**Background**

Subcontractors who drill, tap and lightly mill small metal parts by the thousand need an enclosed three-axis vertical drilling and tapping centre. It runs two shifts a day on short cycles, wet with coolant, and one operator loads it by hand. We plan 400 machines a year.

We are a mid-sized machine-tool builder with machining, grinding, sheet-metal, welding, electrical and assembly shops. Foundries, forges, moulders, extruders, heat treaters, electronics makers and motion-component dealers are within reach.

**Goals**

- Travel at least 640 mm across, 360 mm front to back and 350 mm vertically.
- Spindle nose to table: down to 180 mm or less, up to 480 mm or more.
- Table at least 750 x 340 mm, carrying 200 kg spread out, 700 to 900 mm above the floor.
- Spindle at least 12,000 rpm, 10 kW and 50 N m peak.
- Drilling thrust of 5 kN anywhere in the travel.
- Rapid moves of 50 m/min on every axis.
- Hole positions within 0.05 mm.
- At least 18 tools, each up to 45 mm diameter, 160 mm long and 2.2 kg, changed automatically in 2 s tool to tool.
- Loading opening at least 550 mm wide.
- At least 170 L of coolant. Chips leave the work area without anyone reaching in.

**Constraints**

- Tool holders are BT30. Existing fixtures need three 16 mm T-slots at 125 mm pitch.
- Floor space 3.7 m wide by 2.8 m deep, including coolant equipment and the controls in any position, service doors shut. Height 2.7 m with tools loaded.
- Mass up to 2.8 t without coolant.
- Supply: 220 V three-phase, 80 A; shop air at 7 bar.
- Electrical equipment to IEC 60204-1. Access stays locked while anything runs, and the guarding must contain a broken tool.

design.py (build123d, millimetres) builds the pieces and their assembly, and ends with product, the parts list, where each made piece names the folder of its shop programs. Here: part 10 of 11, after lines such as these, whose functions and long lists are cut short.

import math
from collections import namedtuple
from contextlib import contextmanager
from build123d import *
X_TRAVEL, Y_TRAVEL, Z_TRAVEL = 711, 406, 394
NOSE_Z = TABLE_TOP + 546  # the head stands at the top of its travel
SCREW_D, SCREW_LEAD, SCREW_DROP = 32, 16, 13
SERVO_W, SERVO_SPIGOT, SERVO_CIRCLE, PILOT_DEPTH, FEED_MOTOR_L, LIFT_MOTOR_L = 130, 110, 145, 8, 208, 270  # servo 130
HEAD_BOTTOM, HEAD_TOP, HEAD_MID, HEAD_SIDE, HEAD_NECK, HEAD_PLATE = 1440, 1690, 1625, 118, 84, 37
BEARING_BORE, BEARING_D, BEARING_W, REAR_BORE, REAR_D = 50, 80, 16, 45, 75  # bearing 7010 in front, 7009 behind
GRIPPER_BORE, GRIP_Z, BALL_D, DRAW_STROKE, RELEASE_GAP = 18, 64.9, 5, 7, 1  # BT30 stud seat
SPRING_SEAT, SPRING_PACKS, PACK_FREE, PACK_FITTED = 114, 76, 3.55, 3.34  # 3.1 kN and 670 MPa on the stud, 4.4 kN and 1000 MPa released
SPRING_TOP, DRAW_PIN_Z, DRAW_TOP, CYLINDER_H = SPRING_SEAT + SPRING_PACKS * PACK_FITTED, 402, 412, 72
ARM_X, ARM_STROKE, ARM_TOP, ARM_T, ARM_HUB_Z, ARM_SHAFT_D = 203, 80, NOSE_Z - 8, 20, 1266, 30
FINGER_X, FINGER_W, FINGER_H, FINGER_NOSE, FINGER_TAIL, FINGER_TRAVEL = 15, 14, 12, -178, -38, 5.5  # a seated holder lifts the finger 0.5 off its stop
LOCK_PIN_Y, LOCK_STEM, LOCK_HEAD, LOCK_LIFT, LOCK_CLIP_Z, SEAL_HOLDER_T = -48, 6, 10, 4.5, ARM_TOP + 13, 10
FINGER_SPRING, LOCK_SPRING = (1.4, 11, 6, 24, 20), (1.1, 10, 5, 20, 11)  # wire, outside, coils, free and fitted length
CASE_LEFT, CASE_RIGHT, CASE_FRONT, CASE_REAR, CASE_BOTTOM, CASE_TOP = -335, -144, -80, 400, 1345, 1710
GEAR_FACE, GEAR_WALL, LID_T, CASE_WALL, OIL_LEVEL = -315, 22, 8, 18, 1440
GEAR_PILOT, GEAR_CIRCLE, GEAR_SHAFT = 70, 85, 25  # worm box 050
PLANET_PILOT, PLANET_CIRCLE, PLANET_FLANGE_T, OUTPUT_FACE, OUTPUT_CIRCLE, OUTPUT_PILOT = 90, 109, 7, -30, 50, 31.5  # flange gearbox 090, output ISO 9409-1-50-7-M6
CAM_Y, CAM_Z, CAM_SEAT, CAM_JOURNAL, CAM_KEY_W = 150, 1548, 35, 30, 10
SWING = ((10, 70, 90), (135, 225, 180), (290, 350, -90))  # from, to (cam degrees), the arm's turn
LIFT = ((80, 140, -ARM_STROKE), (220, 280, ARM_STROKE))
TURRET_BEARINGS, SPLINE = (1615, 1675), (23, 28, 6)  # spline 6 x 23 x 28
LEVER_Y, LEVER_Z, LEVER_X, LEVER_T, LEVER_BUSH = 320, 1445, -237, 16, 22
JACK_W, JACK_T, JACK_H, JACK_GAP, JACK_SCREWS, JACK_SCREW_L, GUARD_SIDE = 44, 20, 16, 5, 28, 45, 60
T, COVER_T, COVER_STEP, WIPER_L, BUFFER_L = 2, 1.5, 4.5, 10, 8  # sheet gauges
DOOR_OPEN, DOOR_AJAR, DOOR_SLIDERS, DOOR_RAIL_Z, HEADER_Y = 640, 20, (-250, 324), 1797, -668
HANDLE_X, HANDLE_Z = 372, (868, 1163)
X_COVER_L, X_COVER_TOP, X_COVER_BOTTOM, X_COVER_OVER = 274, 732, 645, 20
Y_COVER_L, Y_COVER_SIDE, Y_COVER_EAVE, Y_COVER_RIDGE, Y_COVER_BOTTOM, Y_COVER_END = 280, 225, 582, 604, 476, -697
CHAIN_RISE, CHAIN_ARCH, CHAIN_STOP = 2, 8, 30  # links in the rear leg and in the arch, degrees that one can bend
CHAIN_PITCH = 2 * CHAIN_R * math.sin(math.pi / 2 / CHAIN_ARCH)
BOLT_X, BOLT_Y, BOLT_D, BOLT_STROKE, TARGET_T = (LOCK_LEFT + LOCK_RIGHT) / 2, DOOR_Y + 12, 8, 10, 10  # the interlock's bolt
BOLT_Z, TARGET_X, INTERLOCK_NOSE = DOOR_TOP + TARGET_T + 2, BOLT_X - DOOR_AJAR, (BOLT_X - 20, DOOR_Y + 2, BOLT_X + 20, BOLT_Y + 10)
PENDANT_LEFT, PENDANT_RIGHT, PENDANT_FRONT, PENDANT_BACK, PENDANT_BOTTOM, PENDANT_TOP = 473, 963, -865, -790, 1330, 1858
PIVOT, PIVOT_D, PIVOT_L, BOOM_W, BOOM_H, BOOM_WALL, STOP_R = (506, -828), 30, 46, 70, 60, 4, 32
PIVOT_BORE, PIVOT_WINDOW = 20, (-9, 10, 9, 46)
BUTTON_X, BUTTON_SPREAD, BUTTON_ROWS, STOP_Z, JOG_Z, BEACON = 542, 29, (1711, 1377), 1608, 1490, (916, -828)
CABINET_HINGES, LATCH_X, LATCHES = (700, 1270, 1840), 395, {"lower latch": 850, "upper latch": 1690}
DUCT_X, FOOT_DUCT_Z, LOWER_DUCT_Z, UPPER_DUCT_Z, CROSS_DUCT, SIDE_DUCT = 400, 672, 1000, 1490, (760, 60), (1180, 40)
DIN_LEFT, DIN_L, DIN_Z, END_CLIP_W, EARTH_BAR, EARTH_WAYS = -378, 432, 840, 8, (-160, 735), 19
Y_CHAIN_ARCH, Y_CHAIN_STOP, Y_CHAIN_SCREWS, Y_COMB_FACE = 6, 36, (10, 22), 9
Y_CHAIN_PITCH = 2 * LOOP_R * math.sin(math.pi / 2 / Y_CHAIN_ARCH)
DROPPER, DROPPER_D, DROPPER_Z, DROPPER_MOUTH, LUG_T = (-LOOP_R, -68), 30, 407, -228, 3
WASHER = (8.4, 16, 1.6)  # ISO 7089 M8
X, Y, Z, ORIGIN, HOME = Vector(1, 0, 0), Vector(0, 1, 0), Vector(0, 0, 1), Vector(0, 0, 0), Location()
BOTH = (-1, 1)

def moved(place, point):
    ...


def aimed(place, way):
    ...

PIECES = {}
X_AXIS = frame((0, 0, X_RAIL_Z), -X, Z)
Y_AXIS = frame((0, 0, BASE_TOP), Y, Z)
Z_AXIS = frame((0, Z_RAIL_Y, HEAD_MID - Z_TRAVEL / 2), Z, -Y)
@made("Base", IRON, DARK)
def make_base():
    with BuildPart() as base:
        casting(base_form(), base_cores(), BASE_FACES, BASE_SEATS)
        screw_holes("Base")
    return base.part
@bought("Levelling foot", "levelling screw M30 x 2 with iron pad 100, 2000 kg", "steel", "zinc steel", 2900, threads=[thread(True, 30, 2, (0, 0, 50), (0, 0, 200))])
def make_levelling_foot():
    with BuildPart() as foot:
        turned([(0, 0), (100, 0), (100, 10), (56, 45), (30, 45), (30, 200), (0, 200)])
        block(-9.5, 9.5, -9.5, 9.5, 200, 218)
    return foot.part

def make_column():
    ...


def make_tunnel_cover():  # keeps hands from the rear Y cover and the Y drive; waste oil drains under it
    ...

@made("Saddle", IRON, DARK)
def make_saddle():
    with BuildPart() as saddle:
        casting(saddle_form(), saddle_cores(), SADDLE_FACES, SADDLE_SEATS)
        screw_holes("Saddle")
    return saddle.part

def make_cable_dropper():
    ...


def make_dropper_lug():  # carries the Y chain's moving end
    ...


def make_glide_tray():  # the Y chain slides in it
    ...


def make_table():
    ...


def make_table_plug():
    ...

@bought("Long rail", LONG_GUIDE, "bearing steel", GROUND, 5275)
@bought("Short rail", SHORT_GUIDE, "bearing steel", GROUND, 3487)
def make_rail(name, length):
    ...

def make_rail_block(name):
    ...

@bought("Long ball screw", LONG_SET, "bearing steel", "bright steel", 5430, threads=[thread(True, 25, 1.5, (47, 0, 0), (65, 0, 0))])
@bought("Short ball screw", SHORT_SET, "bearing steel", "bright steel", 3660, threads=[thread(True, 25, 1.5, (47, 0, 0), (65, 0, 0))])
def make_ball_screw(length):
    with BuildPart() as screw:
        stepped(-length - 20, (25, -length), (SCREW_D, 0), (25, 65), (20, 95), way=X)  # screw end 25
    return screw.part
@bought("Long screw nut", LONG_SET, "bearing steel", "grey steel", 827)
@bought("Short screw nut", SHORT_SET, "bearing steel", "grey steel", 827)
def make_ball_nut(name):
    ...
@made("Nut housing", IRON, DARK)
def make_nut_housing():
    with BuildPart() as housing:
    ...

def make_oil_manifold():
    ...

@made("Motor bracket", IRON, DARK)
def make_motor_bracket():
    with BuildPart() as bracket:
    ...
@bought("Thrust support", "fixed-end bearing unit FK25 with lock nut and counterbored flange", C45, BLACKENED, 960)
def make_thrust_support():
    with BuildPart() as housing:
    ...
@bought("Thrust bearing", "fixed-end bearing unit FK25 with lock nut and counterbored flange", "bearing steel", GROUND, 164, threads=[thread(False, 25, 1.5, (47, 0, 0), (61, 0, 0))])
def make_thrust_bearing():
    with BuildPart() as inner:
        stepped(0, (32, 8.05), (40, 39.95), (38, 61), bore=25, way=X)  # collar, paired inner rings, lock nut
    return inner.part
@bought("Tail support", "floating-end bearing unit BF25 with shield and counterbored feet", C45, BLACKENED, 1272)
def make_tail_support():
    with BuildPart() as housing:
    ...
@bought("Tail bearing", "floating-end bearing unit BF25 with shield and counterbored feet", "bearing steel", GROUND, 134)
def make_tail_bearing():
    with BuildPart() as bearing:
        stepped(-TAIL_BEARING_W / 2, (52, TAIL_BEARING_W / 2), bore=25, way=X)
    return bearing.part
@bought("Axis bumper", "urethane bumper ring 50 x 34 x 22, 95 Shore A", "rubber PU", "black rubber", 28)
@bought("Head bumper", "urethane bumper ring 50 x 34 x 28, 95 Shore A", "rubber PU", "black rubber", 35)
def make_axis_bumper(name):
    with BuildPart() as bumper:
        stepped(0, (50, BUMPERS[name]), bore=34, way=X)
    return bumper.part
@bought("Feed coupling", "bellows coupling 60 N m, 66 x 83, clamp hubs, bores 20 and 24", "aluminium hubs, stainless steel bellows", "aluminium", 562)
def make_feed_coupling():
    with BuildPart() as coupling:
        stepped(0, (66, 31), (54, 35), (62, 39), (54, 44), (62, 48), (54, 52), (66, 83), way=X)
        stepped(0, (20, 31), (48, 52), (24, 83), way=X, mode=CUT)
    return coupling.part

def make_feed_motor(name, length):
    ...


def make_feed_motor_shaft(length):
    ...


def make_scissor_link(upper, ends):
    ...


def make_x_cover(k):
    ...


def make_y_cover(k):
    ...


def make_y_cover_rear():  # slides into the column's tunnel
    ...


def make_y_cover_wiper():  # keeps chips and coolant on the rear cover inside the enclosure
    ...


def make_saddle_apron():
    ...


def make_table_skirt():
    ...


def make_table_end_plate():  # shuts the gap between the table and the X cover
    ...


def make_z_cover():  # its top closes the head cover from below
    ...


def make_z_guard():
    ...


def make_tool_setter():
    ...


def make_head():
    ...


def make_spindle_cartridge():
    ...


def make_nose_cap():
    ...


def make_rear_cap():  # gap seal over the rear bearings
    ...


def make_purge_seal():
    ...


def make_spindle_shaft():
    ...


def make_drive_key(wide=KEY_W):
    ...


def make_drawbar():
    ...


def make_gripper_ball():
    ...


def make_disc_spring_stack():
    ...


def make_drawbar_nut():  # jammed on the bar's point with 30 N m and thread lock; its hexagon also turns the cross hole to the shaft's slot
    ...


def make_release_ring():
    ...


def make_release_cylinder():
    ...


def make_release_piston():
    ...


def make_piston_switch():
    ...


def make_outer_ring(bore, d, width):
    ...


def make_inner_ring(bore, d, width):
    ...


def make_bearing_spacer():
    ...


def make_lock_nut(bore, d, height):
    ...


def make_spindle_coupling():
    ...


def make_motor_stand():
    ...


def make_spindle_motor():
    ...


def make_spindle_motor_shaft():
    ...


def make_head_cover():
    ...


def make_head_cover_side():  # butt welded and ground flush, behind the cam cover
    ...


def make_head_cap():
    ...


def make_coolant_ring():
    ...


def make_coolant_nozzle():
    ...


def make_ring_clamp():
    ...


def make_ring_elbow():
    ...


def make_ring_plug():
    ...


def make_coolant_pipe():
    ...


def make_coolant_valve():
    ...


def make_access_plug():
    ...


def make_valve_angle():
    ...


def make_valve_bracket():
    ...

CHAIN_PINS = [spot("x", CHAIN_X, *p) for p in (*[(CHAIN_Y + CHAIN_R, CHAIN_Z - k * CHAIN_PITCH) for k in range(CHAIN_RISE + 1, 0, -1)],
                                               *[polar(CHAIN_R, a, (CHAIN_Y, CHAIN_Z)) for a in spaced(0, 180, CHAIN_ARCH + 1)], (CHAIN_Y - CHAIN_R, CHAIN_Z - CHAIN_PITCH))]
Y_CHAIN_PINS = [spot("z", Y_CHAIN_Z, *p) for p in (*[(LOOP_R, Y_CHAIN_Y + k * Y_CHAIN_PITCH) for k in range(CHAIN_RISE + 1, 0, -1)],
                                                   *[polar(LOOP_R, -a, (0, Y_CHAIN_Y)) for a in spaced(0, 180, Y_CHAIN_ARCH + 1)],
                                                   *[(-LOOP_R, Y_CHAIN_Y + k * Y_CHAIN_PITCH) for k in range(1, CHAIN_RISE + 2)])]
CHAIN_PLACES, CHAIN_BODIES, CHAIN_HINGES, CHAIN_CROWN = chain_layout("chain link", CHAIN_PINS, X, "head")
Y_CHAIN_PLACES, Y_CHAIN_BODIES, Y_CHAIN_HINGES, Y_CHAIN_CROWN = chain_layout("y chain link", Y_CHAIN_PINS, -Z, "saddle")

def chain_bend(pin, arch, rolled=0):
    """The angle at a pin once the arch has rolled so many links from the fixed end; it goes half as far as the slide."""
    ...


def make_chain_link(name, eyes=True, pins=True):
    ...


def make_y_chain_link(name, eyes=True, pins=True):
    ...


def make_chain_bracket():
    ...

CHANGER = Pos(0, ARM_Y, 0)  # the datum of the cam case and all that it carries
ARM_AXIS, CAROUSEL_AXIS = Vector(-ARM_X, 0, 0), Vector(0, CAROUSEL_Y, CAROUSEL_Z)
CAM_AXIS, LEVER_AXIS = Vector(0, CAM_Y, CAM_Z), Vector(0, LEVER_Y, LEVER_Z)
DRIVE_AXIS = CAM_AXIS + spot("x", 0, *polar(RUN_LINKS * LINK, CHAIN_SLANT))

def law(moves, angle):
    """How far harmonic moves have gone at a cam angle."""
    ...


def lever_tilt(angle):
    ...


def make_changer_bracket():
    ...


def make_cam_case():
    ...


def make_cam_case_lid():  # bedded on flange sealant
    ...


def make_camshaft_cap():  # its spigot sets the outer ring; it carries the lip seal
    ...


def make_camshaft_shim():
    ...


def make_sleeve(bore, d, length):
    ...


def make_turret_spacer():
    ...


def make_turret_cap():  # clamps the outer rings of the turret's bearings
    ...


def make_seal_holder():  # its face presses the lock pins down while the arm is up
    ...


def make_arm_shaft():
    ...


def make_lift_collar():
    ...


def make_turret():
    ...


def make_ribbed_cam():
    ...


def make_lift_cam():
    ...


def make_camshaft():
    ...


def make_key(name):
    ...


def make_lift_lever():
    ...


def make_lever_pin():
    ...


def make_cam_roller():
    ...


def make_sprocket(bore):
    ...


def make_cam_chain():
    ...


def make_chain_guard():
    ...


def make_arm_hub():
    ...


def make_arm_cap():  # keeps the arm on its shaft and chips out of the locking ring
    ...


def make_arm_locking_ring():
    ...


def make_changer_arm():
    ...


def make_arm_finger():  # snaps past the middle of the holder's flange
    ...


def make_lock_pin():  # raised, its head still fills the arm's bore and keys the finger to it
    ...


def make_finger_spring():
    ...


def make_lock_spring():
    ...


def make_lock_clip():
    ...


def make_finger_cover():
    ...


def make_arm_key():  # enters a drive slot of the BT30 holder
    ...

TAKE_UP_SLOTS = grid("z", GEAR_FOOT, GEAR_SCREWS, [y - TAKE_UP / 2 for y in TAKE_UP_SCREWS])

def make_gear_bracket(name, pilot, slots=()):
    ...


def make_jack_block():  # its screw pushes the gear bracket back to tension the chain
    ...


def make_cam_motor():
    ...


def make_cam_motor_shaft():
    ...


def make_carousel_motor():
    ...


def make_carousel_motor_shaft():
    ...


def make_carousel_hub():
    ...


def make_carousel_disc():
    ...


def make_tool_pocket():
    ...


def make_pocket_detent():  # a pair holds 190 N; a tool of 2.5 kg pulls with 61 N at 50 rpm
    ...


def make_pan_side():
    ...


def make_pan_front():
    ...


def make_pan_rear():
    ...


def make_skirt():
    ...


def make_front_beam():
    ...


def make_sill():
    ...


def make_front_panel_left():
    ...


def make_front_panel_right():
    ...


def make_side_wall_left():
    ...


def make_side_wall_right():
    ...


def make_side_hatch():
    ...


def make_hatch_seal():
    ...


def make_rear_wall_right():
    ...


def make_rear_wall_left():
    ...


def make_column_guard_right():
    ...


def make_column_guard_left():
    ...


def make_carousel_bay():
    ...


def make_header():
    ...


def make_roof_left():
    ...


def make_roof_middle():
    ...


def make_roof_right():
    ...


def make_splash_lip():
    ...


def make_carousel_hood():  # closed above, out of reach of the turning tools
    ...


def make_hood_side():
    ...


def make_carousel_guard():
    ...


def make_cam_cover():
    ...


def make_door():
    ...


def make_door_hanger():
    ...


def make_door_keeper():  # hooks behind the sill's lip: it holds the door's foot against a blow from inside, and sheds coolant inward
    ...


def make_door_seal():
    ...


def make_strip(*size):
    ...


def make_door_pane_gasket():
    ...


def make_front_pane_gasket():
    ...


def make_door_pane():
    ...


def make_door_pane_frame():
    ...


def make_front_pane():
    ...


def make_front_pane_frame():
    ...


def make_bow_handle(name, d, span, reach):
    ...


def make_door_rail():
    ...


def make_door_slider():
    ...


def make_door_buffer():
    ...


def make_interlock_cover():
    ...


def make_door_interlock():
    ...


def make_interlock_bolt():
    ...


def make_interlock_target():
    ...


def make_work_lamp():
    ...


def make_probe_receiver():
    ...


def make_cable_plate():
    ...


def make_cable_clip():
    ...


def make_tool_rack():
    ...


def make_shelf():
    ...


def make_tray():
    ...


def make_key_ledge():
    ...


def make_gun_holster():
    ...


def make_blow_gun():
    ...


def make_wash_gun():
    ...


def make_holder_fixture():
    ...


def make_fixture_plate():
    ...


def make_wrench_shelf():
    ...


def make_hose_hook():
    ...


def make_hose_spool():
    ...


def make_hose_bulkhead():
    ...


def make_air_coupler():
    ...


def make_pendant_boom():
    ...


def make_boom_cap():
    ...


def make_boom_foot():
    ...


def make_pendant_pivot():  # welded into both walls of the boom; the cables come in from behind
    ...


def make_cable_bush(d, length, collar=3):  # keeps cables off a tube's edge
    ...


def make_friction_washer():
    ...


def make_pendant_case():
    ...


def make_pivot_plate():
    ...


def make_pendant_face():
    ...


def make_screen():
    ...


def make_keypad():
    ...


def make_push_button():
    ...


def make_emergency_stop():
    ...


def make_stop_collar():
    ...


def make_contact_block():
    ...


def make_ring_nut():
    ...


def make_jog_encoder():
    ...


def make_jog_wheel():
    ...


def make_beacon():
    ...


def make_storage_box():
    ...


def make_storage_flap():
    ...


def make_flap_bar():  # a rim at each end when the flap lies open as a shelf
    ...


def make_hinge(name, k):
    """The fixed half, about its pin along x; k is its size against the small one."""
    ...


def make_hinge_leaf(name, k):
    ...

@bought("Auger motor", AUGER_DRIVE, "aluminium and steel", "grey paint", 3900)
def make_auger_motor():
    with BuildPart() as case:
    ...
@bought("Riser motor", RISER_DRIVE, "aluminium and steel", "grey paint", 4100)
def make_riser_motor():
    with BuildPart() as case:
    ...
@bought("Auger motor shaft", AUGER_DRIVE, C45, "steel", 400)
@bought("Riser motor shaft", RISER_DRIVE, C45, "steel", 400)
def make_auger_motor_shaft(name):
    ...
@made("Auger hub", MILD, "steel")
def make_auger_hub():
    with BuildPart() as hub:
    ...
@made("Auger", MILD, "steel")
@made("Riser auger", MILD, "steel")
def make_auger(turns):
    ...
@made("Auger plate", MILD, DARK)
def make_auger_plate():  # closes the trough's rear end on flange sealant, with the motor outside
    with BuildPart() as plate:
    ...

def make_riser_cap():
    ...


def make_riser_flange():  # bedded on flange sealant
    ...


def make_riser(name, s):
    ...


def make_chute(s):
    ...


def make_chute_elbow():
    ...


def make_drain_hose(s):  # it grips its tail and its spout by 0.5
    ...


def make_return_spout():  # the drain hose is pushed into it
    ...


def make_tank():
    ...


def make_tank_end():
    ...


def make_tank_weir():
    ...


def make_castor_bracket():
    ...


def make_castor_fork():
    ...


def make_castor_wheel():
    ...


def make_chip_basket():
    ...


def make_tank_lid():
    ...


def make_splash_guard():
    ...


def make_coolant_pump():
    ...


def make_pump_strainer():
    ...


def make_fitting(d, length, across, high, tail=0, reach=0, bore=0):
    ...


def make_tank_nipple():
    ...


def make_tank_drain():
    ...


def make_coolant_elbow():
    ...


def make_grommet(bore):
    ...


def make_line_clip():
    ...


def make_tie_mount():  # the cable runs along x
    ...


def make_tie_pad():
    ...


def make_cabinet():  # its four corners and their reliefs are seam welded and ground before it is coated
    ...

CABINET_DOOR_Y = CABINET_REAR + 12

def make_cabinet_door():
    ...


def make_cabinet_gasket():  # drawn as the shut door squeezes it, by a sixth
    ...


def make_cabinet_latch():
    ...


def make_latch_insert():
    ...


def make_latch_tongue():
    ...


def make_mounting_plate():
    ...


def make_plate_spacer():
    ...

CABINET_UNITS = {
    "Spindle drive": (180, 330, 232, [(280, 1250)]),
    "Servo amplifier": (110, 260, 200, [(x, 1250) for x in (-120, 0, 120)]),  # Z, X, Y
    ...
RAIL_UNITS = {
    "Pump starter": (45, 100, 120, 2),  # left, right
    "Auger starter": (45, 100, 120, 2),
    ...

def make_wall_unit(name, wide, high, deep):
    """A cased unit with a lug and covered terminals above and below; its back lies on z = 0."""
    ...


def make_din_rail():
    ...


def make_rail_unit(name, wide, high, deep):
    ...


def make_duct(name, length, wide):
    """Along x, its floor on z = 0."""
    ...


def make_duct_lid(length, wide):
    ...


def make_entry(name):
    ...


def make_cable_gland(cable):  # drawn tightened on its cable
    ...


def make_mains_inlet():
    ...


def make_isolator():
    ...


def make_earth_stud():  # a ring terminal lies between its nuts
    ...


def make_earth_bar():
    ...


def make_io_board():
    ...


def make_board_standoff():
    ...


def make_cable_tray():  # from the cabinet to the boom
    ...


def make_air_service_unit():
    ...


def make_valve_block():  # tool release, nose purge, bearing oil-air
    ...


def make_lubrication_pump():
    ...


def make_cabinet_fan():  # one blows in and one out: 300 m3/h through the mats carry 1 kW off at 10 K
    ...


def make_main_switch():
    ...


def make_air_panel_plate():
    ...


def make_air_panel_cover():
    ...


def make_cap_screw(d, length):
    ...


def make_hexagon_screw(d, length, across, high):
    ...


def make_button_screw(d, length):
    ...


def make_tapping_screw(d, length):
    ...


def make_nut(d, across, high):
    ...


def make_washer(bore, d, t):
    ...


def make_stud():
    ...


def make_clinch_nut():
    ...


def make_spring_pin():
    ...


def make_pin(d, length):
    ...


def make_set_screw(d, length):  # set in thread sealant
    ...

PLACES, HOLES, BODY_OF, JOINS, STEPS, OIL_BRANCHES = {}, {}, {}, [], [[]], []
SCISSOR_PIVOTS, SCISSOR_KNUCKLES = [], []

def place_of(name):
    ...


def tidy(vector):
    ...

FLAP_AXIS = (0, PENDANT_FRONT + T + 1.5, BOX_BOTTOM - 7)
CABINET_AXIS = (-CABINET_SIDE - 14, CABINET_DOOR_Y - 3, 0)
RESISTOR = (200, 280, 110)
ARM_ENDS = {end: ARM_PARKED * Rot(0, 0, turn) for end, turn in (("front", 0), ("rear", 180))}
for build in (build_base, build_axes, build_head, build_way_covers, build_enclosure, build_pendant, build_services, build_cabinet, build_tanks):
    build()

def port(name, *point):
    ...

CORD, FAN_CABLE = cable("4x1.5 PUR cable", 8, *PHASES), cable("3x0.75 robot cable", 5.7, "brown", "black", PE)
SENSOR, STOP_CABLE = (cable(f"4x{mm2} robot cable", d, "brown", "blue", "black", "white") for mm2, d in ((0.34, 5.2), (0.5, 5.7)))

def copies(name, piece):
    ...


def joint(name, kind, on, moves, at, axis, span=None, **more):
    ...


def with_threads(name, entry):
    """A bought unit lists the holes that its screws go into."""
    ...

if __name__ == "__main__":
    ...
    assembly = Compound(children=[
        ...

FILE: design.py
        *copies("Long rail block", make_rail_block("Long rail block")),  # Long rail block
        *copies("Table", make_table()),  # Table
        *copies("Y cover rear", make_y_cover_rear()),  # Y cover rear
        *copies("Column", make_column()),  # Column
        *copies("Lift motor", make_feed_motor("Lift motor", LIFT_MOTOR_L)),  # Lift motor
        *copies("Lift motor shaft", make_feed_motor_shaft(LIFT_MOTOR_L)),  # Lift motor shaft
        *copies("Head", make_head()),  # Head
        *copies("Spindle shaft", make_spindle_shaft()),  # Spindle shaft
        *copies("Spindle bearing outer", make_outer_ring(BEARING_BORE, BEARING_D, BEARING_W)),  # Spindle bearing outer
        *copies("Spindle bearing inner", make_inner_ring(BEARING_BORE, BEARING_D, BEARING_W)),  # Spindle bearing inner
        *copies("Bearing spacer", make_bearing_spacer()),  # Bearing spacer
        *copies("Spindle cartridge", make_spindle_cartridge()),  # Spindle cartridge
        *copies("Rear bearing outer", make_outer_ring(REAR_BORE, REAR_D, BEARING_W)),  # Rear bearing outer
        *copies("Rear bearing inner", make_inner_ring(REAR_BORE, REAR_D, BEARING_W)),  # Rear bearing inner
        *copies("Spindle lock nut", make_lock_nut(REAR_BORE, 65, 14)),  # Spindle lock nut
        *copies("Rear cap", make_rear_cap()),  # Rear cap
        *copies("Drawbar", make_drawbar()),  # Drawbar
        *copies("Gripper ball", make_gripper_ball()),  # Gripper ball
        *copies("Disc spring stack", make_disc_spring_stack()),  # Disc spring stack
        *copies("Drawbar nut", make_drawbar_nut()),  # Drawbar nut
        *copies("Release ring", make_release_ring()),  # Release ring
        *copies("Drawbar pin", make_pin(8, 60)),  # Drawbar pin
        *copies("Nose cap", make_nose_cap()),  # Nose cap
        *copies("Purge seal", make_purge_seal()),  # Purge seal
        *copies("Drive key", make_drive_key()),  # Drive key
        *copies("Release cylinder", make_release_cylinder()),  # Release cylinder
        *copies("Release piston", make_release_piston()),  # Release piston
        *copies("Motor stand", make_motor_stand()),  # Motor stand
        *copies("Spindle coupling", make_spindle_coupling()),  # Spindle coupling
        *copies("Spindle motor", make_spindle_motor()),  # Spindle motor
        *copies("Spindle motor shaft", make_spindle_motor_shaft()),  # Spindle motor shaft
        *copies("Z cover", make_z_cover()),  # Z cover
        *copies("Head cover", make_head_cover()),  # Head cover
        *copies("Head cap", make_head_cap()),  # Head cap
        *copies("Coolant ring", make_coolant_ring()),  # Coolant ring
        *copies("Coolant nozzle", make_coolant_nozzle()),  # Coolant nozzle
        *copies("Ring clamp", make_ring_clamp()),  # Ring clamp
        *copies("Ring elbow", make_ring_elbow()),  # Ring elbow
        *copies("Coolant pipe", make_coolant_pipe()),  # Coolant pipe
        *copies("Coolant valve", make_coolant_valve()),  # Coolant valve
        *copies("Valve bracket", make_valve_bracket()),  # Valve bracket
        *copies("Valve angle", make_valve_angle()),  # Valve angle
        *copies("Access plug", make_access_plug()),  # Access plug
        *copies("X cover outer", make_x_cover(0)),  # X cover outer
        *copies("X cover second", make_x_cover(1)),  # X cover second
        *copies("X cover third", make_x_cover(2)),  # X cover third
        *copies("X cover inner", make_x_cover(3)),  # X cover inner
        *copies("Table skirt", make_table_skirt()),  # Table skirt
        *copies("Table end plate", make_table_end_plate()),  # Table end plate
        *copies("Tool setter", make_tool_setter()),  # Tool setter
        *copies("Saddle apron", make_saddle_apron()),  # Saddle apron
        *copies("Y cover outer", make_y_cover(0)),  # Y cover outer
        *copies("Y cover middle", make_y_cover(1)),  # Y cover middle
        *copies("Y cover inner", make_y_cover(2)),  # Y cover inner
        *copies("X upper end link", make_scissor_link(True, [1])),  # X upper end link
        *copies("X upper link", make_scissor_link(True, BOTH)),  # X upper link
        *copies("X lower end link", make_scissor_link(False, [1])),  # X lower end link
        *copies("X lower link", make_scissor_link(False, BOTH)),  # X lower link
        *copies("Y upper end link", make_scissor_link(True, [1])),  # Y upper end link
        *copies("Y lower link", make_scissor_link(False, BOTH)),  # Y lower link
        *copies("Pan front", make_pan_front()),  # Pan front
        *copies("Pan side", make_pan_side()),  # Pan side
        *copies("Pan rear", make_pan_rear()),  # Pan rear
        *copies("Rear wall right", make_rear_wall_right()),  # Rear wall right
        *copies("Rear wall left", make_rear_wall_left()),  # Rear wall left
        *copies("Column guard right", make_column_guard_right()),  # Column guard right
        *copies("Column guard left", make_column_guard_left()),  # Column guard left
        *copies("Y cover wiper", make_y_cover_wiper()),  # Y cover wiper
        *copies("Z guard", make_z_guard()),  # Z guard
        *copies("Probe receiver", make_probe_receiver()),  # Probe receiver
        *copies("Cable plate", make_cable_plate()),  # Cable plate
        *copies("Cable clip", make_cable_clip()),  # Cable clip
        *copies("Changer bracket", make_changer_bracket()),  # Changer bracket
        *copies("Cam case", make_cam_case()),  # Cam case
        *copies("Arm bush", make_sleeve(ARM_SHAFT_D, 38, 40)),  # Arm bush
        *copies("Turret bearing outer", make_outer_ring(40, 68, 15)),  # Turret bearing outer
        *copies("Turret bearing inner", make_inner_ring(40, 68, 15)),  # Turret bearing inner
        *copies("Turret", make_turret()),  # Turret
        *copies("Cam roller", make_cam_roller()),  # Cam roller
        *copies("Turret nut", make_lock_nut(40, 58, 10)),  # Turret nut
        *copies("Turret cap", make_turret_cap()),  # Turret cap
        *copies("Lift collar", make_lift_collar()),  # Lift collar
        *copies("Arm shaft", make_arm_shaft()),  # Arm shaft
        *copies("Collar pin", make_spring_pin()),  # Collar pin
        *copies("Cam bearing outer", make_outer_ring(30, 62, 16)),  # Cam bearing outer
        *copies("Cam bearing inner", make_inner_ring(30, 62, 16)),  # Cam bearing inner
        *copies("Ribbed cam", make_ribbed_cam()),  # Ribbed cam
        *copies("Lift lever", make_lift_lever()),  # Lift lever
        *copies("Lever bush", make_sleeve(16, 22, 20)),  # Lever bush
        *copies("Lever pin", make_lever_pin()),  # Lever pin
        *copies("Camshaft", make_camshaft()),  # Camshaft
        *copies("Cam key", make_key("Cam key")),  # Cam key
        *copies("Lift cam", make_lift_cam()),  # Lift cam
        *copies("Cam case lid", make_cam_case_lid()),  # Cam case lid
        *copies("Camshaft cap", make_camshaft_cap()),  # Camshaft cap
        *copies("Camshaft shim", make_camshaft_shim()),  # Camshaft shim
        *copies("Camshaft seal", make_sleeve(CAM_JOURNAL, 42, 7)),  # Camshaft seal
        *copies("Sprocket key", make_key("Sprocket key")),  # Sprocket key
        *copies("Gear bracket", make_gear_bracket("Gear bracket", GEAR_PILOT, TAKE_UP_SLOTS)),  # Gear bracket
        *copies("Jack block", make_jack_block()),  # Jack block
        *copies("Carousel bracket", make_gear_bracket("Carousel bracket", PLANET_PILOT)),  # Carousel bracket
        *copies("Cam motor", make_cam_motor()),  # Cam motor
        *copies("Cam motor shaft", make_cam_motor_shaft()),  # Cam motor shaft
        *copies("Sprocket", make_sprocket(CAM_JOURNAL)),  # Sprocket
        *copies("Drive sprocket", make_sprocket(GEAR_SHAFT)),  # Drive sprocket
        *copies("Cam chain", make_cam_chain()),  # Cam chain
        *copies("Arm hub", make_arm_hub()),  # Arm hub
        *copies("Changer arm", make_changer_arm()),  # Changer arm
        *copies("Arm locking ring", make_arm_locking_ring()),  # Arm locking ring
        *copies("Carousel motor", make_carousel_motor()),  # Carousel motor
        *copies("Carousel motor shaft", make_carousel_motor_shaft()),  # Carousel motor shaft
        *copies("Carousel hub", make_carousel_hub()),  # Carousel hub
        *copies("Carousel disc", make_carousel_disc()),  # Carousel disc
        *copies("Tool pocket", make_tool_pocket()),  # Tool pocket
        *copies("Pocket detent", make_pocket_detent()),  # Pocket detent
        *copies("Carousel bay", make_carousel_bay()),  # Carousel bay
        *copies("Skirt", make_skirt()),  # Skirt
        *copies("Side wall right", make_side_wall_right()),  # Side wall right
        *copies("Side wall left", make_side_wall_left()),  # Side wall left
        *copies("Front beam", make_front_beam()),  # Front beam
        *copies("Sill", make_sill()),  # Sill

        *copies("Header", make_header()),  # Header
        *copies("Door rail", make_door_rail()),  # Door rail
        *copies("Door", make_door()),  # Door
        *copies("Door stud", make_stud()),  # Door stud
        *copies("Door pane", make_door_pane()),  # Door pane
        *copies("Door pane frame", make_door_pane_frame()),  # Door pane frame
        *copies("Nut M5", make_nut(5, 8, 4.7)),  # Nut M5
        *copies("Nut M6", make_nut(6, 10, 5.2)),  # Nut M6
        *copies("Nut M8", make_nut(8, 13, 6.8)),  # Nut M8
        *copies("Washer M8", make_washer(*WASHER)),  # Washer M8
        *copies("Nut M10", make_nut(10, 16, 8.4)),  # Nut M10
        *copies("Door handle", make_bow_handle("Door handle", 25, HANDLE_Z[1] - HANDLE_Z[0], 55)),  # Door handle
        *copies("Interlock target", make_interlock_target()),  # Interlock target
        *copies("Door slider", make_door_slider()),  # Door slider
        *copies("Door buffer", make_door_buffer()),  # Door buffer
        *copies("Front panel left", make_front_panel_left()),  # Front panel left
        *copies("Window stud", make_stud()),  # Window stud
        *copies("Front pane", make_front_pane()),  # Front pane
        *copies("Front pane frame", make_front_pane_frame()),  # Front pane frame
        *copies("Tray", make_tray()),  # Tray
        *copies("Key ledge", make_key_ledge()),  # Key ledge
        *copies("Shelf", make_shelf()),  # Shelf
        *copies("Gun holster", make_gun_holster()),  # Gun holster
        *copies("Blow gun", make_blow_gun()),  # Blow gun
        *copies("Wash gun", make_wash_gun()),  # Wash gun
        *copies("Tool rack", make_tool_rack()),  # Tool rack
        *copies("Holder fixture", make_holder_fixture()),  # Holder fixture
        *copies("Front panel right", make_front_panel_right()),  # Front panel right
        *copies("Wrench shelf", make_wrench_shelf()),  # Wrench shelf
        *copies("Hose hook", make_hose_hook()),  # Hose hook
        *copies("Hose spool", make_hose_spool()),  # Hose spool
        *copies("Hose bulkhead", make_hose_bulkhead()),  # Hose bulkhead
        *copies("Thin nut M16", make_nut(16, 24, 8)),  # Thin nut M16
        *copies("Air coupler", make_air_coupler()),  # Air coupler
        *copies("Cam cover", make_cam_cover()),  # Cam cover
        *copies("Roof right", make_roof_right()),  # Roof right
        *copies("Work lamp", make_work_lamp()),  # Work lamp
        *copies("Roof left", make_roof_left()),  # Roof left
        *copies("Carousel guard", make_carousel_guard()),  # Carousel guard
        *copies("Hood side", make_hood_side()),  # Hood side
        *copies("Roof middle", make_roof_middle()),  # Roof middle
        *copies("Splash lip", make_splash_lip()),  # Splash lip
        *copies("Carousel hood", make_carousel_hood()),  # Carousel hood
        *copies("Door interlock", make_door_interlock()),  # Door interlock
        *copies("Interlock bolt", make_interlock_bolt()),  # Interlock bolt
        *copies("Interlock cover", make_interlock_cover()),  # Interlock cover
        *copies("Side hatch", make_side_hatch()),  # Side hatch
        *copies("Hatch seal", make_hatch_seal()),  # Hatch seal
        *copies("Pendant boom", make_pendant_boom()),  # Pendant boom
        *copies("Boom foot", make_boom_foot()),  # Boom foot
        *copies("Pendant pivot", make_pendant_pivot()),  # Pendant pivot
        *copies("Pivot bush", make_cable_bush(PIVOT_BORE, 55)),  # Pivot bush
        *copies("Boom cap", make_boom_cap()),  # Boom cap
        *copies("Stop pin", make_pin(6, 14)),  # Stop pin
        *copies("Friction washer", make_friction_washer()),  # Friction washer
        *copies("Pendant case", make_pendant_case()),  # Pendant case
        *copies("Pivot plate", make_pivot_plate()),  # Pivot plate
        *copies("Beacon", make_beacon()),  # Beacon
        *copies("Ring nut", make_ring_nut()),  # Ring nut
        *copies("Pivot nut", make_nut(30, 46, 15)),  # Pivot nut
        *copies("Storage box", make_storage_box()),  # Storage box
        *copies("Pendant face", make_pendant_face()),  # Pendant face
        *copies("Pendant stud", make_stud()),  # Pendant stud
        *copies("Screen", make_screen()),  # Screen
        *copies("Keypad", make_keypad()),  # Keypad
        *copies("Start button", make_push_button()),  # Start button
        *copies("Contact block", make_contact_block()),  # Contact block
        *copies("Hold button", make_push_button()),  # Hold button
        *copies("Stop collar", make_stop_collar()),  # Stop collar
        *copies("Emergency stop", make_emergency_stop()),  # Emergency stop
        *copies("Jog encoder", make_jog_encoder()),  # Jog encoder
        *copies("Jog wheel", make_jog_wheel()),  # Jog wheel
        *copies("Flap hinge", make_hinge("Flap hinge", 1)),  # Flap hinge
        *copies("Flap hinge leaf", make_hinge_leaf("Flap hinge leaf", 1)),  # Flap hinge leaf
        *copies("Storage flap", make_storage_flap()),  # Storage flap
        *copies("Flap handle", make_bow_handle("Flap handle", 8, 96, 26)),  # Flap handle
        *copies("Flap bar", make_flap_bar()),  # Flap bar
        *copies("Chain bracket", make_chain_bracket()),  # Chain bracket
        *copies("Chain fixed end", make_chain_link("Chain fixed end", eyes=False)),  # Chain fixed end
        *copies("Chain link", make_chain_link("Chain link")),  # Chain link
        *copies("Chain moving end", make_chain_link("Chain moving end", pins=False)),  # Chain moving end
        *copies("Air service unit", make_air_service_unit()),  # Air service unit
        *copies("Valve block", make_valve_block()),  # Valve block
        *copies("Lubrication pump", make_lubrication_pump()),  # Lubrication pump
        *copies("Air panel cover", make_air_panel_cover()),  # Air panel cover
        *copies("Cabinet", make_cabinet()),  # Cabinet
        *copies("Plate spacer", make_plate_spacer()),  # Plate spacer
        *copies("Mounting plate", make_mounting_plate()),  # Mounting plate
        *copies("Spindle drive", make_wall_unit("Spindle drive", *CABINET_UNITS["Spindle drive"][:3])),  # Spindle drive
        *copies("Servo amplifier", make_wall_unit("Servo amplifier", *CABINET_UNITS["Servo amplifier"][:3])),  # Servo amplifier
        *copies("Changer amplifier", make_wall_unit("Changer amplifier", *CABINET_UNITS["Changer amplifier"][:3])),  # Changer amplifier
        *copies("Processor", make_wall_unit("Processor", *CABINET_UNITS["Processor"][:3])),  # Processor
        *copies("Power supply", make_wall_unit("Power supply", *CABINET_UNITS["Power supply"][:3])),  # Power supply
        *copies("Main breaker", make_wall_unit("Main breaker", *CABINET_UNITS["Main breaker"][:3])),  # Main breaker
        *copies("Main contactor", make_wall_unit("Main contactor", *CABINET_UNITS["Main contactor"][:3])),  # Main contactor
        *copies("Safety relay", make_rail_unit("Safety relay", *RAIL_UNITS["Safety relay"][:3])),  # Safety relay
        *copies("Transformer", make_wall_unit("Transformer", *CABINET_UNITS["Transformer"][:3])),  # Transformer
        *copies("Braking resistor", make_wall_unit("Braking resistor", *RESISTOR)),  # Braking resistor
        *copies("Cabinet fan", make_cabinet_fan()),  # Cabinet fan
        *copies("Main switch", make_main_switch()),  # Main switch
        *copies("Cabinet hinge", make_hinge("Cabinet hinge", 2)),  # Cabinet hinge
        *copies("Cabinet hinge leaf", make_hinge_leaf("Cabinet hinge leaf", 2)),  # Cabinet hinge leaf
        *copies("Cabinet door", make_cabinet_door()),  # Cabinet door
        *copies("Riser right", make_riser("Riser right", 1)),  # Riser right
        *copies("Riser left", make_riser("Riser left", -1)),  # Riser left
        *copies("Riser flange", make_riser_flange()),  # Riser flange
        *copies("Riser cap", make_riser_cap()),  # Riser cap
        *copies("Tank", make_tank()),  # Tank
        *copies("Tank end", make_tank_end()),  # Tank end
        *copies("Tank weir", make_tank_weir()),  # Tank weir
        *copies("Castor bracket", make_castor_bracket()),  # Castor bracket
        *copies("Chip basket", make_chip_basket()),  # Chip basket
        *copies("Tank lid", make_tank_lid()),  # Tank lid
        *copies("Return spout", make_return_spout()),  # Return spout
        *copies("Chute", make_chute(1)),  # Chute
        *copies("Chute left", make_chute(-1)),  # Chute left
        *copies("Chute elbow", make_chute_elbow()),  # Chute elbow
        *copies("Castor fork", make_castor_fork()),  # Castor fork
        *copies("Castor wheel", make_castor_wheel()),  # Castor wheel
        *copies("Splash guard", make_splash_guard()),  # Splash guard
        *copies("Coolant pump", make_coolant_pump()),  # Coolant pump
        *copies("Pump strainer", make_pump_strainer()),  # Pump strainer
        *copies("Arm seal", make_sleeve(ARM_SHAFT_D - 0.04, 40, 7)),  # Arm seal
        *copies("Oil manifold", make_oil_manifold()),  # Oil manifold
        *copies("Table plug", make_table_plug()),  # Table plug
        *copies("Piston switch", make_piston_switch()),  # Piston switch
        *copies("Ring plug", make_ring_plug()),  # Ring plug
        *copies("Coolant elbow", make_coolant_elbow()),  # Coolant elbow
        *copies("Turret spacer", make_turret_spacer()),  # Turret spacer
        *copies("Seal holder", make_seal_holder()),  # Seal holder
        *copies("Chain guard", make_chain_guard()),  # Chain guard
        *copies("Arm cap", make_arm_cap()),  # Arm cap
        *copies("Arm finger", make_arm_finger()),  # Arm finger
        *copies("Lock pin", make_lock_pin()),  # Lock pin
        *copies("Finger spring", make_finger_spring()),  # Finger spring
        *copies("Lock spring", make_lock_spring()),  # Lock spring
        *copies("Lock clip", make_lock_clip()),  # Lock clip
        *copies("Finger cover", make_finger_cover()),  # Finger cover
        *copies("Arm key", make_arm_key()),  # Arm key
        *copies("Tank nipple", make_tank_nipple()),  # Tank nipple
        *copies("Tank drain", make_tank_drain()),  # Tank drain
        *copies("Hose grommet", make_grommet(11)),  # Hose grommet
        *copies("Line clip", make_line_clip()),  # Line clip
        *copies("Tie mount", make_tie_mount()),  # Tie mount
        *copies("Tie pad", make_tie_pad()),  # Tie pad
        *copies("Air panel plate", make_air_panel_plate()),  # Air panel plate
        *copies("Drain tail", make_fitting(60, 18, 65, 10, 60, 50, 52)),  # Drain tail
        *copies("Drain hose right", make_drain_hose(1)),  # Drain hose right
        *copies("Drain hose left", make_drain_hose(-1)),  # Drain hose left
        *copies("Pump tail", make_fitting(20, 12, 24, 8, 14, 40)),  # Pump tail
        *copies("Air fitting", make_fitting(10, 7, 14, 12, 13, 20)),  # Air fitting
        *copies("Oil plug", make_fitting(16, 12, 21, 8)),  # Oil plug
        *copies("Port plug", make_fitting(5, 5, 8, 3)),  # Port plug
        *copies("Sight glass", make_fitting(20, 7, 24, 7)),  # Sight glass
        *copies("Column dowel", make_pin(12, 50)),  # Column dowel
        *copies("Lid dowel", make_pin(6, 16)),  # Lid dowel
        *copies("Jet plug", make_set_screw(4, 5)),  # Jet plug
        *copies("Gallery plug", make_set_screw(6, 6)),  # Gallery plug
        *copies("Fixture plate", make_fixture_plate()),  # Fixture plate
        *copies("Head cover side", make_head_cover_side()),  # Head cover side
        *copies("Door hanger", make_door_hanger()),  # Door hanger
        *copies("Door pane gasket", make_door_pane_gasket()),  # Door pane gasket
        *copies("Front pane gasket", make_front_pane_gasket()),  # Front pane gasket
        *copies("Door keeper", make_door_keeper()),  # Door keeper
        *copies("Door seal", make_door_seal()),  # Door seal
        *copies("Door wiper", make_strip(2, 20, 990)),  # Door wiper
        *copies("Door guide", make_strip(700, 1.5, 12)),  # Door guide
        *copies("Head wiper", make_strip(10, 30, 385)),  # Head wiper
        *copies("Z cover wiper", make_strip(12, 4, 480)),  # Z cover wiper
        *copies("Pump starter", make_rail_unit("Pump starter", *RAIL_UNITS["Pump starter"][:3])),  # Pump starter
        *copies("Auger starter", make_rail_unit("Auger starter", *RAIL_UNITS["Auger starter"][:3])),  # Auger starter
        *copies("Link fuses", make_rail_unit("Link fuses", *RAIL_UNITS["Link fuses"][:3])),  # Link fuses
        *copies("Motor breaker", make_rail_unit("Motor breaker", *RAIL_UNITS["Motor breaker"][:3])),  # Motor breaker
        *copies("Control breaker", make_rail_unit("Control breaker", *RAIL_UNITS["Control breaker"][:3])),  # Control breaker
        *copies("Terminal row", make_rail_unit("Terminal row", *RAIL_UNITS["Terminal row"][:3])),  # Terminal row
        *copies("End clip", make_rail_unit("End clip", END_CLIP_W, 50, 35)),  # End clip
        *copies("Upper duct", make_duct("Upper duct", *CROSS_DUCT)),  # Upper duct
        *copies("Lower duct", make_duct("Lower duct", *CROSS_DUCT)),  # Lower duct
        *copies("Foot duct", make_duct("Foot duct", *CROSS_DUCT)),  # Foot duct
        *copies("Side duct", make_duct("Side duct", *SIDE_DUCT)),  # Side duct
        *copies("Cross duct lid", make_duct_lid(*CROSS_DUCT)),  # Cross duct lid
        *copies("Side duct lid", make_duct_lid(*SIDE_DUCT)),  # Side duct lid
        *copies("Left entry", make_entry("Left entry")),  # Left entry
        *copies("Right entry", make_entry("Right entry")),  # Right entry
        *copies("Floor entry", make_entry("Floor entry")),  # Floor entry
        *copies("Column entry", make_entry("Column entry")),  # Column entry
        *copies("Spindle entry", make_entry("Spindle entry")),  # Spindle entry
        *copies("Panel entry", make_entry("Panel entry")),  # Panel entry
        *copies("Tunnel entry", make_entry("Tunnel entry")),  # Tunnel entry
        *copies("Tunnel cover", make_tunnel_cover()),  # Tunnel cover
        *copies("Cable dropper", make_cable_dropper()),  # Cable dropper
        *copies("Dropper lug", make_dropper_lug()),  # Dropper lug
        *copies("Glide tray", make_glide_tray()),  # Glide tray
        *copies("Y chain fixed end", make_y_chain_link("Y chain fixed end", eyes=False)),  # Y chain fixed end
        *copies("Y chain link", make_y_chain_link("Y chain link")),  # Y chain link
        *copies("Y chain moving end", make_y_chain_link("Y chain moving end", pins=False)),  # Y chain moving end
        *copies("Dropper bush", make_cable_bush(DROPPER_D - 2 * T, 12, 1.5)),  # Dropper bush
        *copies("Cabinet gasket", make_cabinet_gasket()),  # Cabinet gasket
        *copies("Cabinet latch", make_cabinet_latch()),  # Cabinet latch
        *copies("Latch insert", make_latch_insert()),  # Latch insert
        *copies("Latch tongue", make_latch_tongue()),  # Latch tongue
        *copies("DIN rail", make_din_rail()),  # DIN rail
        *copies("Cable gland", make_cable_gland(SENSOR.d)),  # Cable gland
        *copies("Cord gland", make_cable_gland(CORD.d)),  # Cord gland
        *copies("Mains inlet", make_mains_inlet()),  # Mains inlet
        *copies("Isolator", make_isolator()),  # Isolator
        *copies("Earth stud", make_earth_stud()),  # Earth stud
        *copies("Earth bar", make_earth_bar()),  # Earth bar
        *copies("IO board", make_io_board()),  # IO board
        *copies("Board standoff", make_board_standoff()),  # Board standoff
        *copies("Cable tray", make_cable_tray()),  # Cable tray
        *copies("Clinch nut", make_clinch_nut()),  # Clinch nut
        *copies("Button screw M4x6", make_button_screw(4, 6)),  # Button screw M4x6
        *copies("Button screw M4x8", make_button_screw(4, 8)),  # Button screw M4x8
        *copies("Button screw M4x12", make_button_screw(4, 12)),  # Button screw M4x12
        *copies("Button screw M5x6", make_button_screw(5, 6)),  # Button screw M5x6
        *copies("Button screw M5x8", make_button_screw(5, 8)),  # Button screw M5x8
        *copies("Button screw M5x10", make_button_screw(5, 10)),  # Button screw M5x10
        *copies("Button screw M5x12", make_button_screw(5, 12)),  # Button screw M5x12
        *copies("Button screw M5x16", make_button_screw(5, 16)),  # Button screw M5x16
        *copies("Button screw M6x12", make_button_screw(6, 12)),  # Button screw M6x12
        *copies("Button screw M6x20", make_button_screw(6, 20)),  # Button screw M6x20
        *copies("Button screw M8x16", make_button_screw(8, 16)),  # Button screw M8x16
        *copies("Button screw M8x25", make_button_screw(8, 25)),  # Button screw M8x25
        *copies("Button screw M8x35", make_button_screw(8, 35)),  # Button screw M8x35
        *copies("Cap screw M4x16", make_cap_screw(4, 16)),  # Cap screw M4x16
        *copies("Cap screw M5x16", make_cap_screw(5, 16)),  # Cap screw M5x16
        *copies("Cap screw M5x25", make_cap_screw(5, 25)),  # Cap screw M5x25
        *copies("Cap screw M5x30", make_cap_screw(5, 30)),  # Cap screw M5x30
        *copies("Cap screw M6x20", make_cap_screw(6, 20)),  # Cap screw M6x20
        *copies("Cap screw M6x25", make_cap_screw(6, 25)),  # Cap screw M6x25
        *copies("Cap screw M6x70", make_cap_screw(6, 70)),  # Cap screw M6x70
        *copies("Cap screw M6x80", make_cap_screw(6, 80)),  # Cap screw M6x80
        *copies("Cap screw M8x20", make_cap_screw(8, 20)),  # Cap screw M8x20
        *copies("Cap screw M8x30", make_cap_screw(8, 30)),  # Cap screw M8x30
        *copies("Cap screw M8x35", make_cap_screw(8, 35)),  # Cap screw M8x35
        *copies("Hexagon screw M8x45", make_hexagon_screw(8, JACK_SCREW_L, 13, 5.3)),  # Hexagon screw M8x45
        *copies("Cap screw M10x35", make_cap_screw(10, 35)),  # Cap screw M10x35
        *copies("Cap screw M10x40", make_cap_screw(10, 40)),  # Cap screw M10x40
        *copies("Cap screw M10x50", make_cap_screw(10, 50)),  # Cap screw M10x50
        *copies("Cap screw M10x80", make_cap_screw(10, 80)),  # Cap screw M10x80
        *copies("Cap screw M12x40", make_cap_screw(12, 40)),  # Cap screw M12x40
        *copies("Cap screw M12x45", make_cap_screw(12, 45)),  # Cap screw M12x45
        *copies("Cap screw M20x60", make_cap_screw(20, 60)),  # Cap screw M20x60
        *copies("Tapping screw 4.2x9.5", make_tapping_screw(4.2, 9.5)),  # Tapping screw 4.2x9.5
        *copies("Tapping screw 4.2x13", make_tapping_screw(4.2, 13)),  # Tapping screw 4.2x13
        *copies("Tapping screw 4.8x9.5", make_tapping_screw(4.8, 9.5)),  # Tapping screw 4.8x9.5
        *copies("Tapping screw 4.8x16", make_tapping_screw(4.8, 16)),  # Tapping screw 4.8x16
        *copies("Tapping screw 4.8x19", make_tapping_screw(4.8, 19)),  # Tapping screw 4.8x19
    ])

    sides, ends = ((1, "right"), (2, "left")), list(enumerate(ARM_ENDS, 1))
    covers = [(f"{side} {which} cover", share) for _, side in sides for which, share in (("second", 2 / 3), ("third", 1 / 3))]
    rapid, rock = 61000 / 60, 2 * lever_tilt(0)
    thrust = lambda torque: round(torque * 2 * math.pi * 0.9 / SCREW_LEAD * 1000)
    conveying = lambda turn: {f"{side} {screw}": turn * k for _, side in sides for screw, k in (("auger", 1), ("riser", 2))}
    chains = ((CHAIN_PINS, CHAIN_BODIES, CHAIN_HINGES, CHAIN_CROWN, CHAIN_ARCH, CHAIN_STOP), (Y_CHAIN_PINS, Y_CHAIN_BODIES, Y_CHAIN_HINGES, Y_CHAIN_CROWN, Y_CHAIN_ARCH, Y_CHAIN_STOP))
    rolling = lambda hinges, crown, arch, by: {link: chain_bend(pin, arch, by) - chain_bend(pin, arch) for link, _, pin, _ in hinges if abs(pin - crown) > arch // 4}
    head_at = lambda z: {"z axis": z, **rolling(CHAIN_HINGES, CHAIN_CROWN, CHAIN_ARCH, z / 2 / CHAIN_PITCH)}
    table_at = lambda k: {"x axis": k * X_TRAVEL / 2, "y axis": k * Y_TRAVEL / 2, **rolling(Y_CHAIN_HINGES, Y_CHAIN_CROWN, Y_CHAIN_ARCH, -k * Y_TRAVEL / 4 / Y_CHAIN_PITCH)}
    changing = lambda a: {"tool change": a, "arm swing": law(SWING, a), "lift lever": lever_tilt(0) - lever_tilt(a), "tool release": (DRAW_STROKE + RELEASE_GAP) * (LIFT[0][0] <= a <= LIFT[1][1])}

    product = {
        "name": "CNC drill tap center",
        "yearly": 400,

        "pieces": {name: with_threads(name, PIECES[name]) for name in PLACES},
        "bodies": {body: [name for name in BODY_OF if BODY_OF[name] == body] for body in dict.fromkeys(BODY_OF.values())},
        "joins": JOINS,
        "joints": [
            joint("y axis", "slide", "frame", "saddle", Y_AXIS.position, Y, (-Y_TRAVEL / 2, Y_TRAVEL / 2)),
            joint("x axis", "slide", "saddle", "table", X_AXIS.position, X, (-X_TRAVEL / 2, X_TRAVEL / 2)),
            joint("z axis", "slide", "frame", "head", Z_AXIS.position, Z, (-Z_TRAVEL, 0)),
            joint("y screw", "hinge", "frame", "y screw", place_of("Short ball screw-1").position, Y),
            joint("x screw", "hinge", "saddle", "x screw", place_of("Long ball screw-1").position, X),
            joint("z screw", "hinge", "frame", "z screw", place_of("Short ball screw-2").position, Z),
            joint("spindle", "hinge", "head", "spindle", (0, 0, NOSE_Z), -Z),
            joint("tool release", "slide", "head", "piston", (0, 0, HEAD_TOP), -Z, (0, DRAW_STROKE + RELEASE_GAP)),
            joint("drawbar", "slide", "spindle", "drawbar", (0, 0, NOSE_Z + SPRING_SEAT), -Z, (0, DRAW_STROKE)),
            joint("carousel", "hinge", "frame", "carousel", CAROUSEL_AXIS + X * GEAR_FACE, X),
            joint("cam drive", "hinge", "frame", "cam drive", moved(CHANGER, DRIVE_AXIS + X * GEAR_FACE), X),
            joint("tool change", "hinge", "frame", "camshaft", moved(CHANGER, CAM_AXIS + ARM_AXIS), X),
            joint("arm swing", "hinge", "frame", "turret", moved(CHANGER, ARM_AXIS + Z * TURRET_BEARINGS[0]), Z),
            joint("lift lever", "hinge", "frame", "lever", moved(CHANGER, LEVER_AXIS + X * LEVER_X), X, (0, rock * (1 + 1 / ARM_STROKE))),
            joint("arm lift", "slide", "turret", "arm", moved(CHANGER, ARM_AXIS + Z * CASE_BOTTOM), Z, (-ARM_STROKE - 1, 0)),
            *[joint(f"{end} finger", "slide", "arm", f"{end} finger", moved(half, (FINGER_X, FINGER_TAIL, ARM_TOP)), tidy(aimed(half, Y)), (0, FINGER_TRAVEL)) for end, half in ARM_ENDS.items()],
            *[joint(f"{end} lock", "slide", "arm", f"{end} lock", moved(half, (FINGER_X, LOCK_PIN_Y, ARM_TOP)), Z, (0, LOCK_LIFT)) for end, half in ARM_ENDS.items()],
            *[joint(f"{side} {screw.lower()}", "hinge", "frame", f"{side} {screw.lower()}", tidy(at.position), tidy(aimed(at, -Y)))
              for n, side in sides for screw in ("Auger", "Riser") for at in [place_of(f"{screw} motor-{n}")]],
            joint("middle cover", "slide", "frame", "middle cover", (0, -400, Y_COVER_EAVE), Y, (-Y_TRAVEL / 4, Y_TRAVEL / 4)),
            *[joint(name, "slide", "saddle", name, (0, 0, X_COVER_TOP), X, (-share * X_TRAVEL / 2, share * X_TRAVEL / 2)) for name, share in covers],
            *[joint(link, "hinge", box, link, at, Z) for link, box, at in SCISSOR_PIVOTS],
            *[joint(link, "hinge", on, link, tidy(pins[pin]), axis, (-chain_bend(pin, arch), stop - chain_bend(pin, arch)), limp=True)
              for pins, _, hinges, _, arch, stop in chains for link, on, pin, axis in hinges],
            joint("door", "slide", "frame", "door", (0, HEADER_Y, DOOR_RAIL_Z), -X, (-DOOR_AJAR, DOOR_OPEN)),
            joint("door lock", "slide", "frame", "bolt", (BOLT_X, BOLT_Y, BOLT_Z), -Z, (0, BOLT_STROKE), after={"door": -DOOR_AJAR}),
            joint("pendant", "hinge", "frame", "pendant", (*PIVOT, PENDANT_TOP), -Z, (0, 90), holds_by=["Friction washer-2", "Pivot plate-1"]),
            joint("flap", "hinge", "pendant", "flap", FLAP_AXIS, X, (0, 90), holds_by=["Flap hinge-1", "Flap hinge leaf-1"]),
            joint("jog wheel", "hinge", "pendant", "jog wheel", (BUTTON_X, PENDANT_FRONT, JOG_Z), Y, holds_by=["Jog encoder-1", "Jog wheel-1"]),
            joint("cabinet door", "hinge", "frame", "cabinet door", CABINET_AXIS, Z, (0, 90), holds_by=["Cabinet hinge-1", "Cabinet hinge leaf-1"], after=dict.fromkeys(LATCHES, 90)),
            *[joint(name, "hinge", "cabinet door", name, (LATCH_X, CABINET_DOOR_Y, z), Y, holds_by=[f"Cabinet latch-{n}", f"Latch insert-{n}"]) for n, (name, z) in enumerate(LATCHES.items(), 1)],
        ],
        "stops": [
            {"joint": "door", "at": DOOR_OPEN, "between": ["Door slider-1", "Door buffer-1"]},
            {"joint": "door", "at": -DOOR_AJAR, "between": ["Door slider-2", "Door buffer-2"]},
            *[{"joint": "pendant", "at": a, "between": ["Pivot plate-1", "Stop pin-1"]} for a in (0, 90)],
            *[{"joint": f"{end} finger", "at": a, "between": [f"Arm finger-{n}", f"Lock pin-{n}"]} for n, end in ends for a in (0, FINGER_TRAVEL)],
            {"joint": "flap", "at": 0, "between": ["Storage flap-1", "Storage box-1"]},
            {"joint": "flap", "at": 90, "between": ["Flap hinge leaf-1", "Flap hinge-1"]},
            {"joint": "cabinet door", "at": 0, "between": ["Cabinet door-1", "Cabinet-1"]},
            {"joint": "cabinet door", "at": 90, "between": ["Cabinet hinge leaf-1", "Cabinet hinge-1"]},
        ],
        "loops": [*SCISSOR_KNUCKLES, *[{"between": bodies[crown - 1:crown + 1], "at": tidy(pins[crown]), "axis": tidy(hinges[0][-1])} for pins, bodies, hinges, crown, _, _ in chains]],
        "couples": [
            {"follows": "x screw", "drive": "x axis", "ratio": -360 / SCREW_LEAD, "between": ["Long ball screw-1", "Long screw nut-1"], "unit": True},
            {"follows": "y screw", "drive": "y axis", "ratio": -360 / SCREW_LEAD, "between": ["Short ball screw-1", "Short screw nut-1"], "unit": True},
            {"follows": "z screw", "drive": "z axis", "ratio": -360 / SCREW_LEAD, "between": ["Short ball screw-2", "Short screw nut-2"], "unit": True},
            {"follows": "cam drive", "drive": "tool change", "between": ["Drive sprocket-1", "Sprocket-1"], "belt": "Cam chain-1"},
            {"follows": "arm lift", "drive": "lift lever", "ratio": -ARM_STROKE / rock, "between": ["Lift collar-1", "Cam roller-7"]},
        ],
        "followers": [
            {"joint": "drawbar", "between": ["Release ring-1", "Release piston-1"], "toward": -1},
            {"joint": "arm swing", "between": ["Cam roller-2", "Ribbed cam-1"], "pushed": True},
            {"joint": "lift lever", "between": ["Cam roller-8", "Lift cam-1"], "pushed": True},
            *[{"joint": f"{end} lock", "between": [f"Lock pin-{n}", "Seal holder-1"], "toward": 1} for n, end in ends],
        ],
        "springs": [
            {"copy": "Disc spring stack-1", "from": ["spindle", [0, 0, NOSE_Z + SPRING_SEAT]], "to": ["drawbar", [0, 0, NOSE_Z + SPRING_TOP]]},
            *[{"copy": f"{spring}-{n}", "from": ["arm", tidy(port(f"{spring}-{n}", 0, 0, 0))], "to": [f"{end} {body}", tidy(port(f"{spring}-{n}", 0, 0, size[4]))]}
              for spring, body, size in (("Finger spring", "finger", FINGER_SPRING), ("Lock spring", "lock", LOCK_SPRING)) for n, end in ends],
        ],
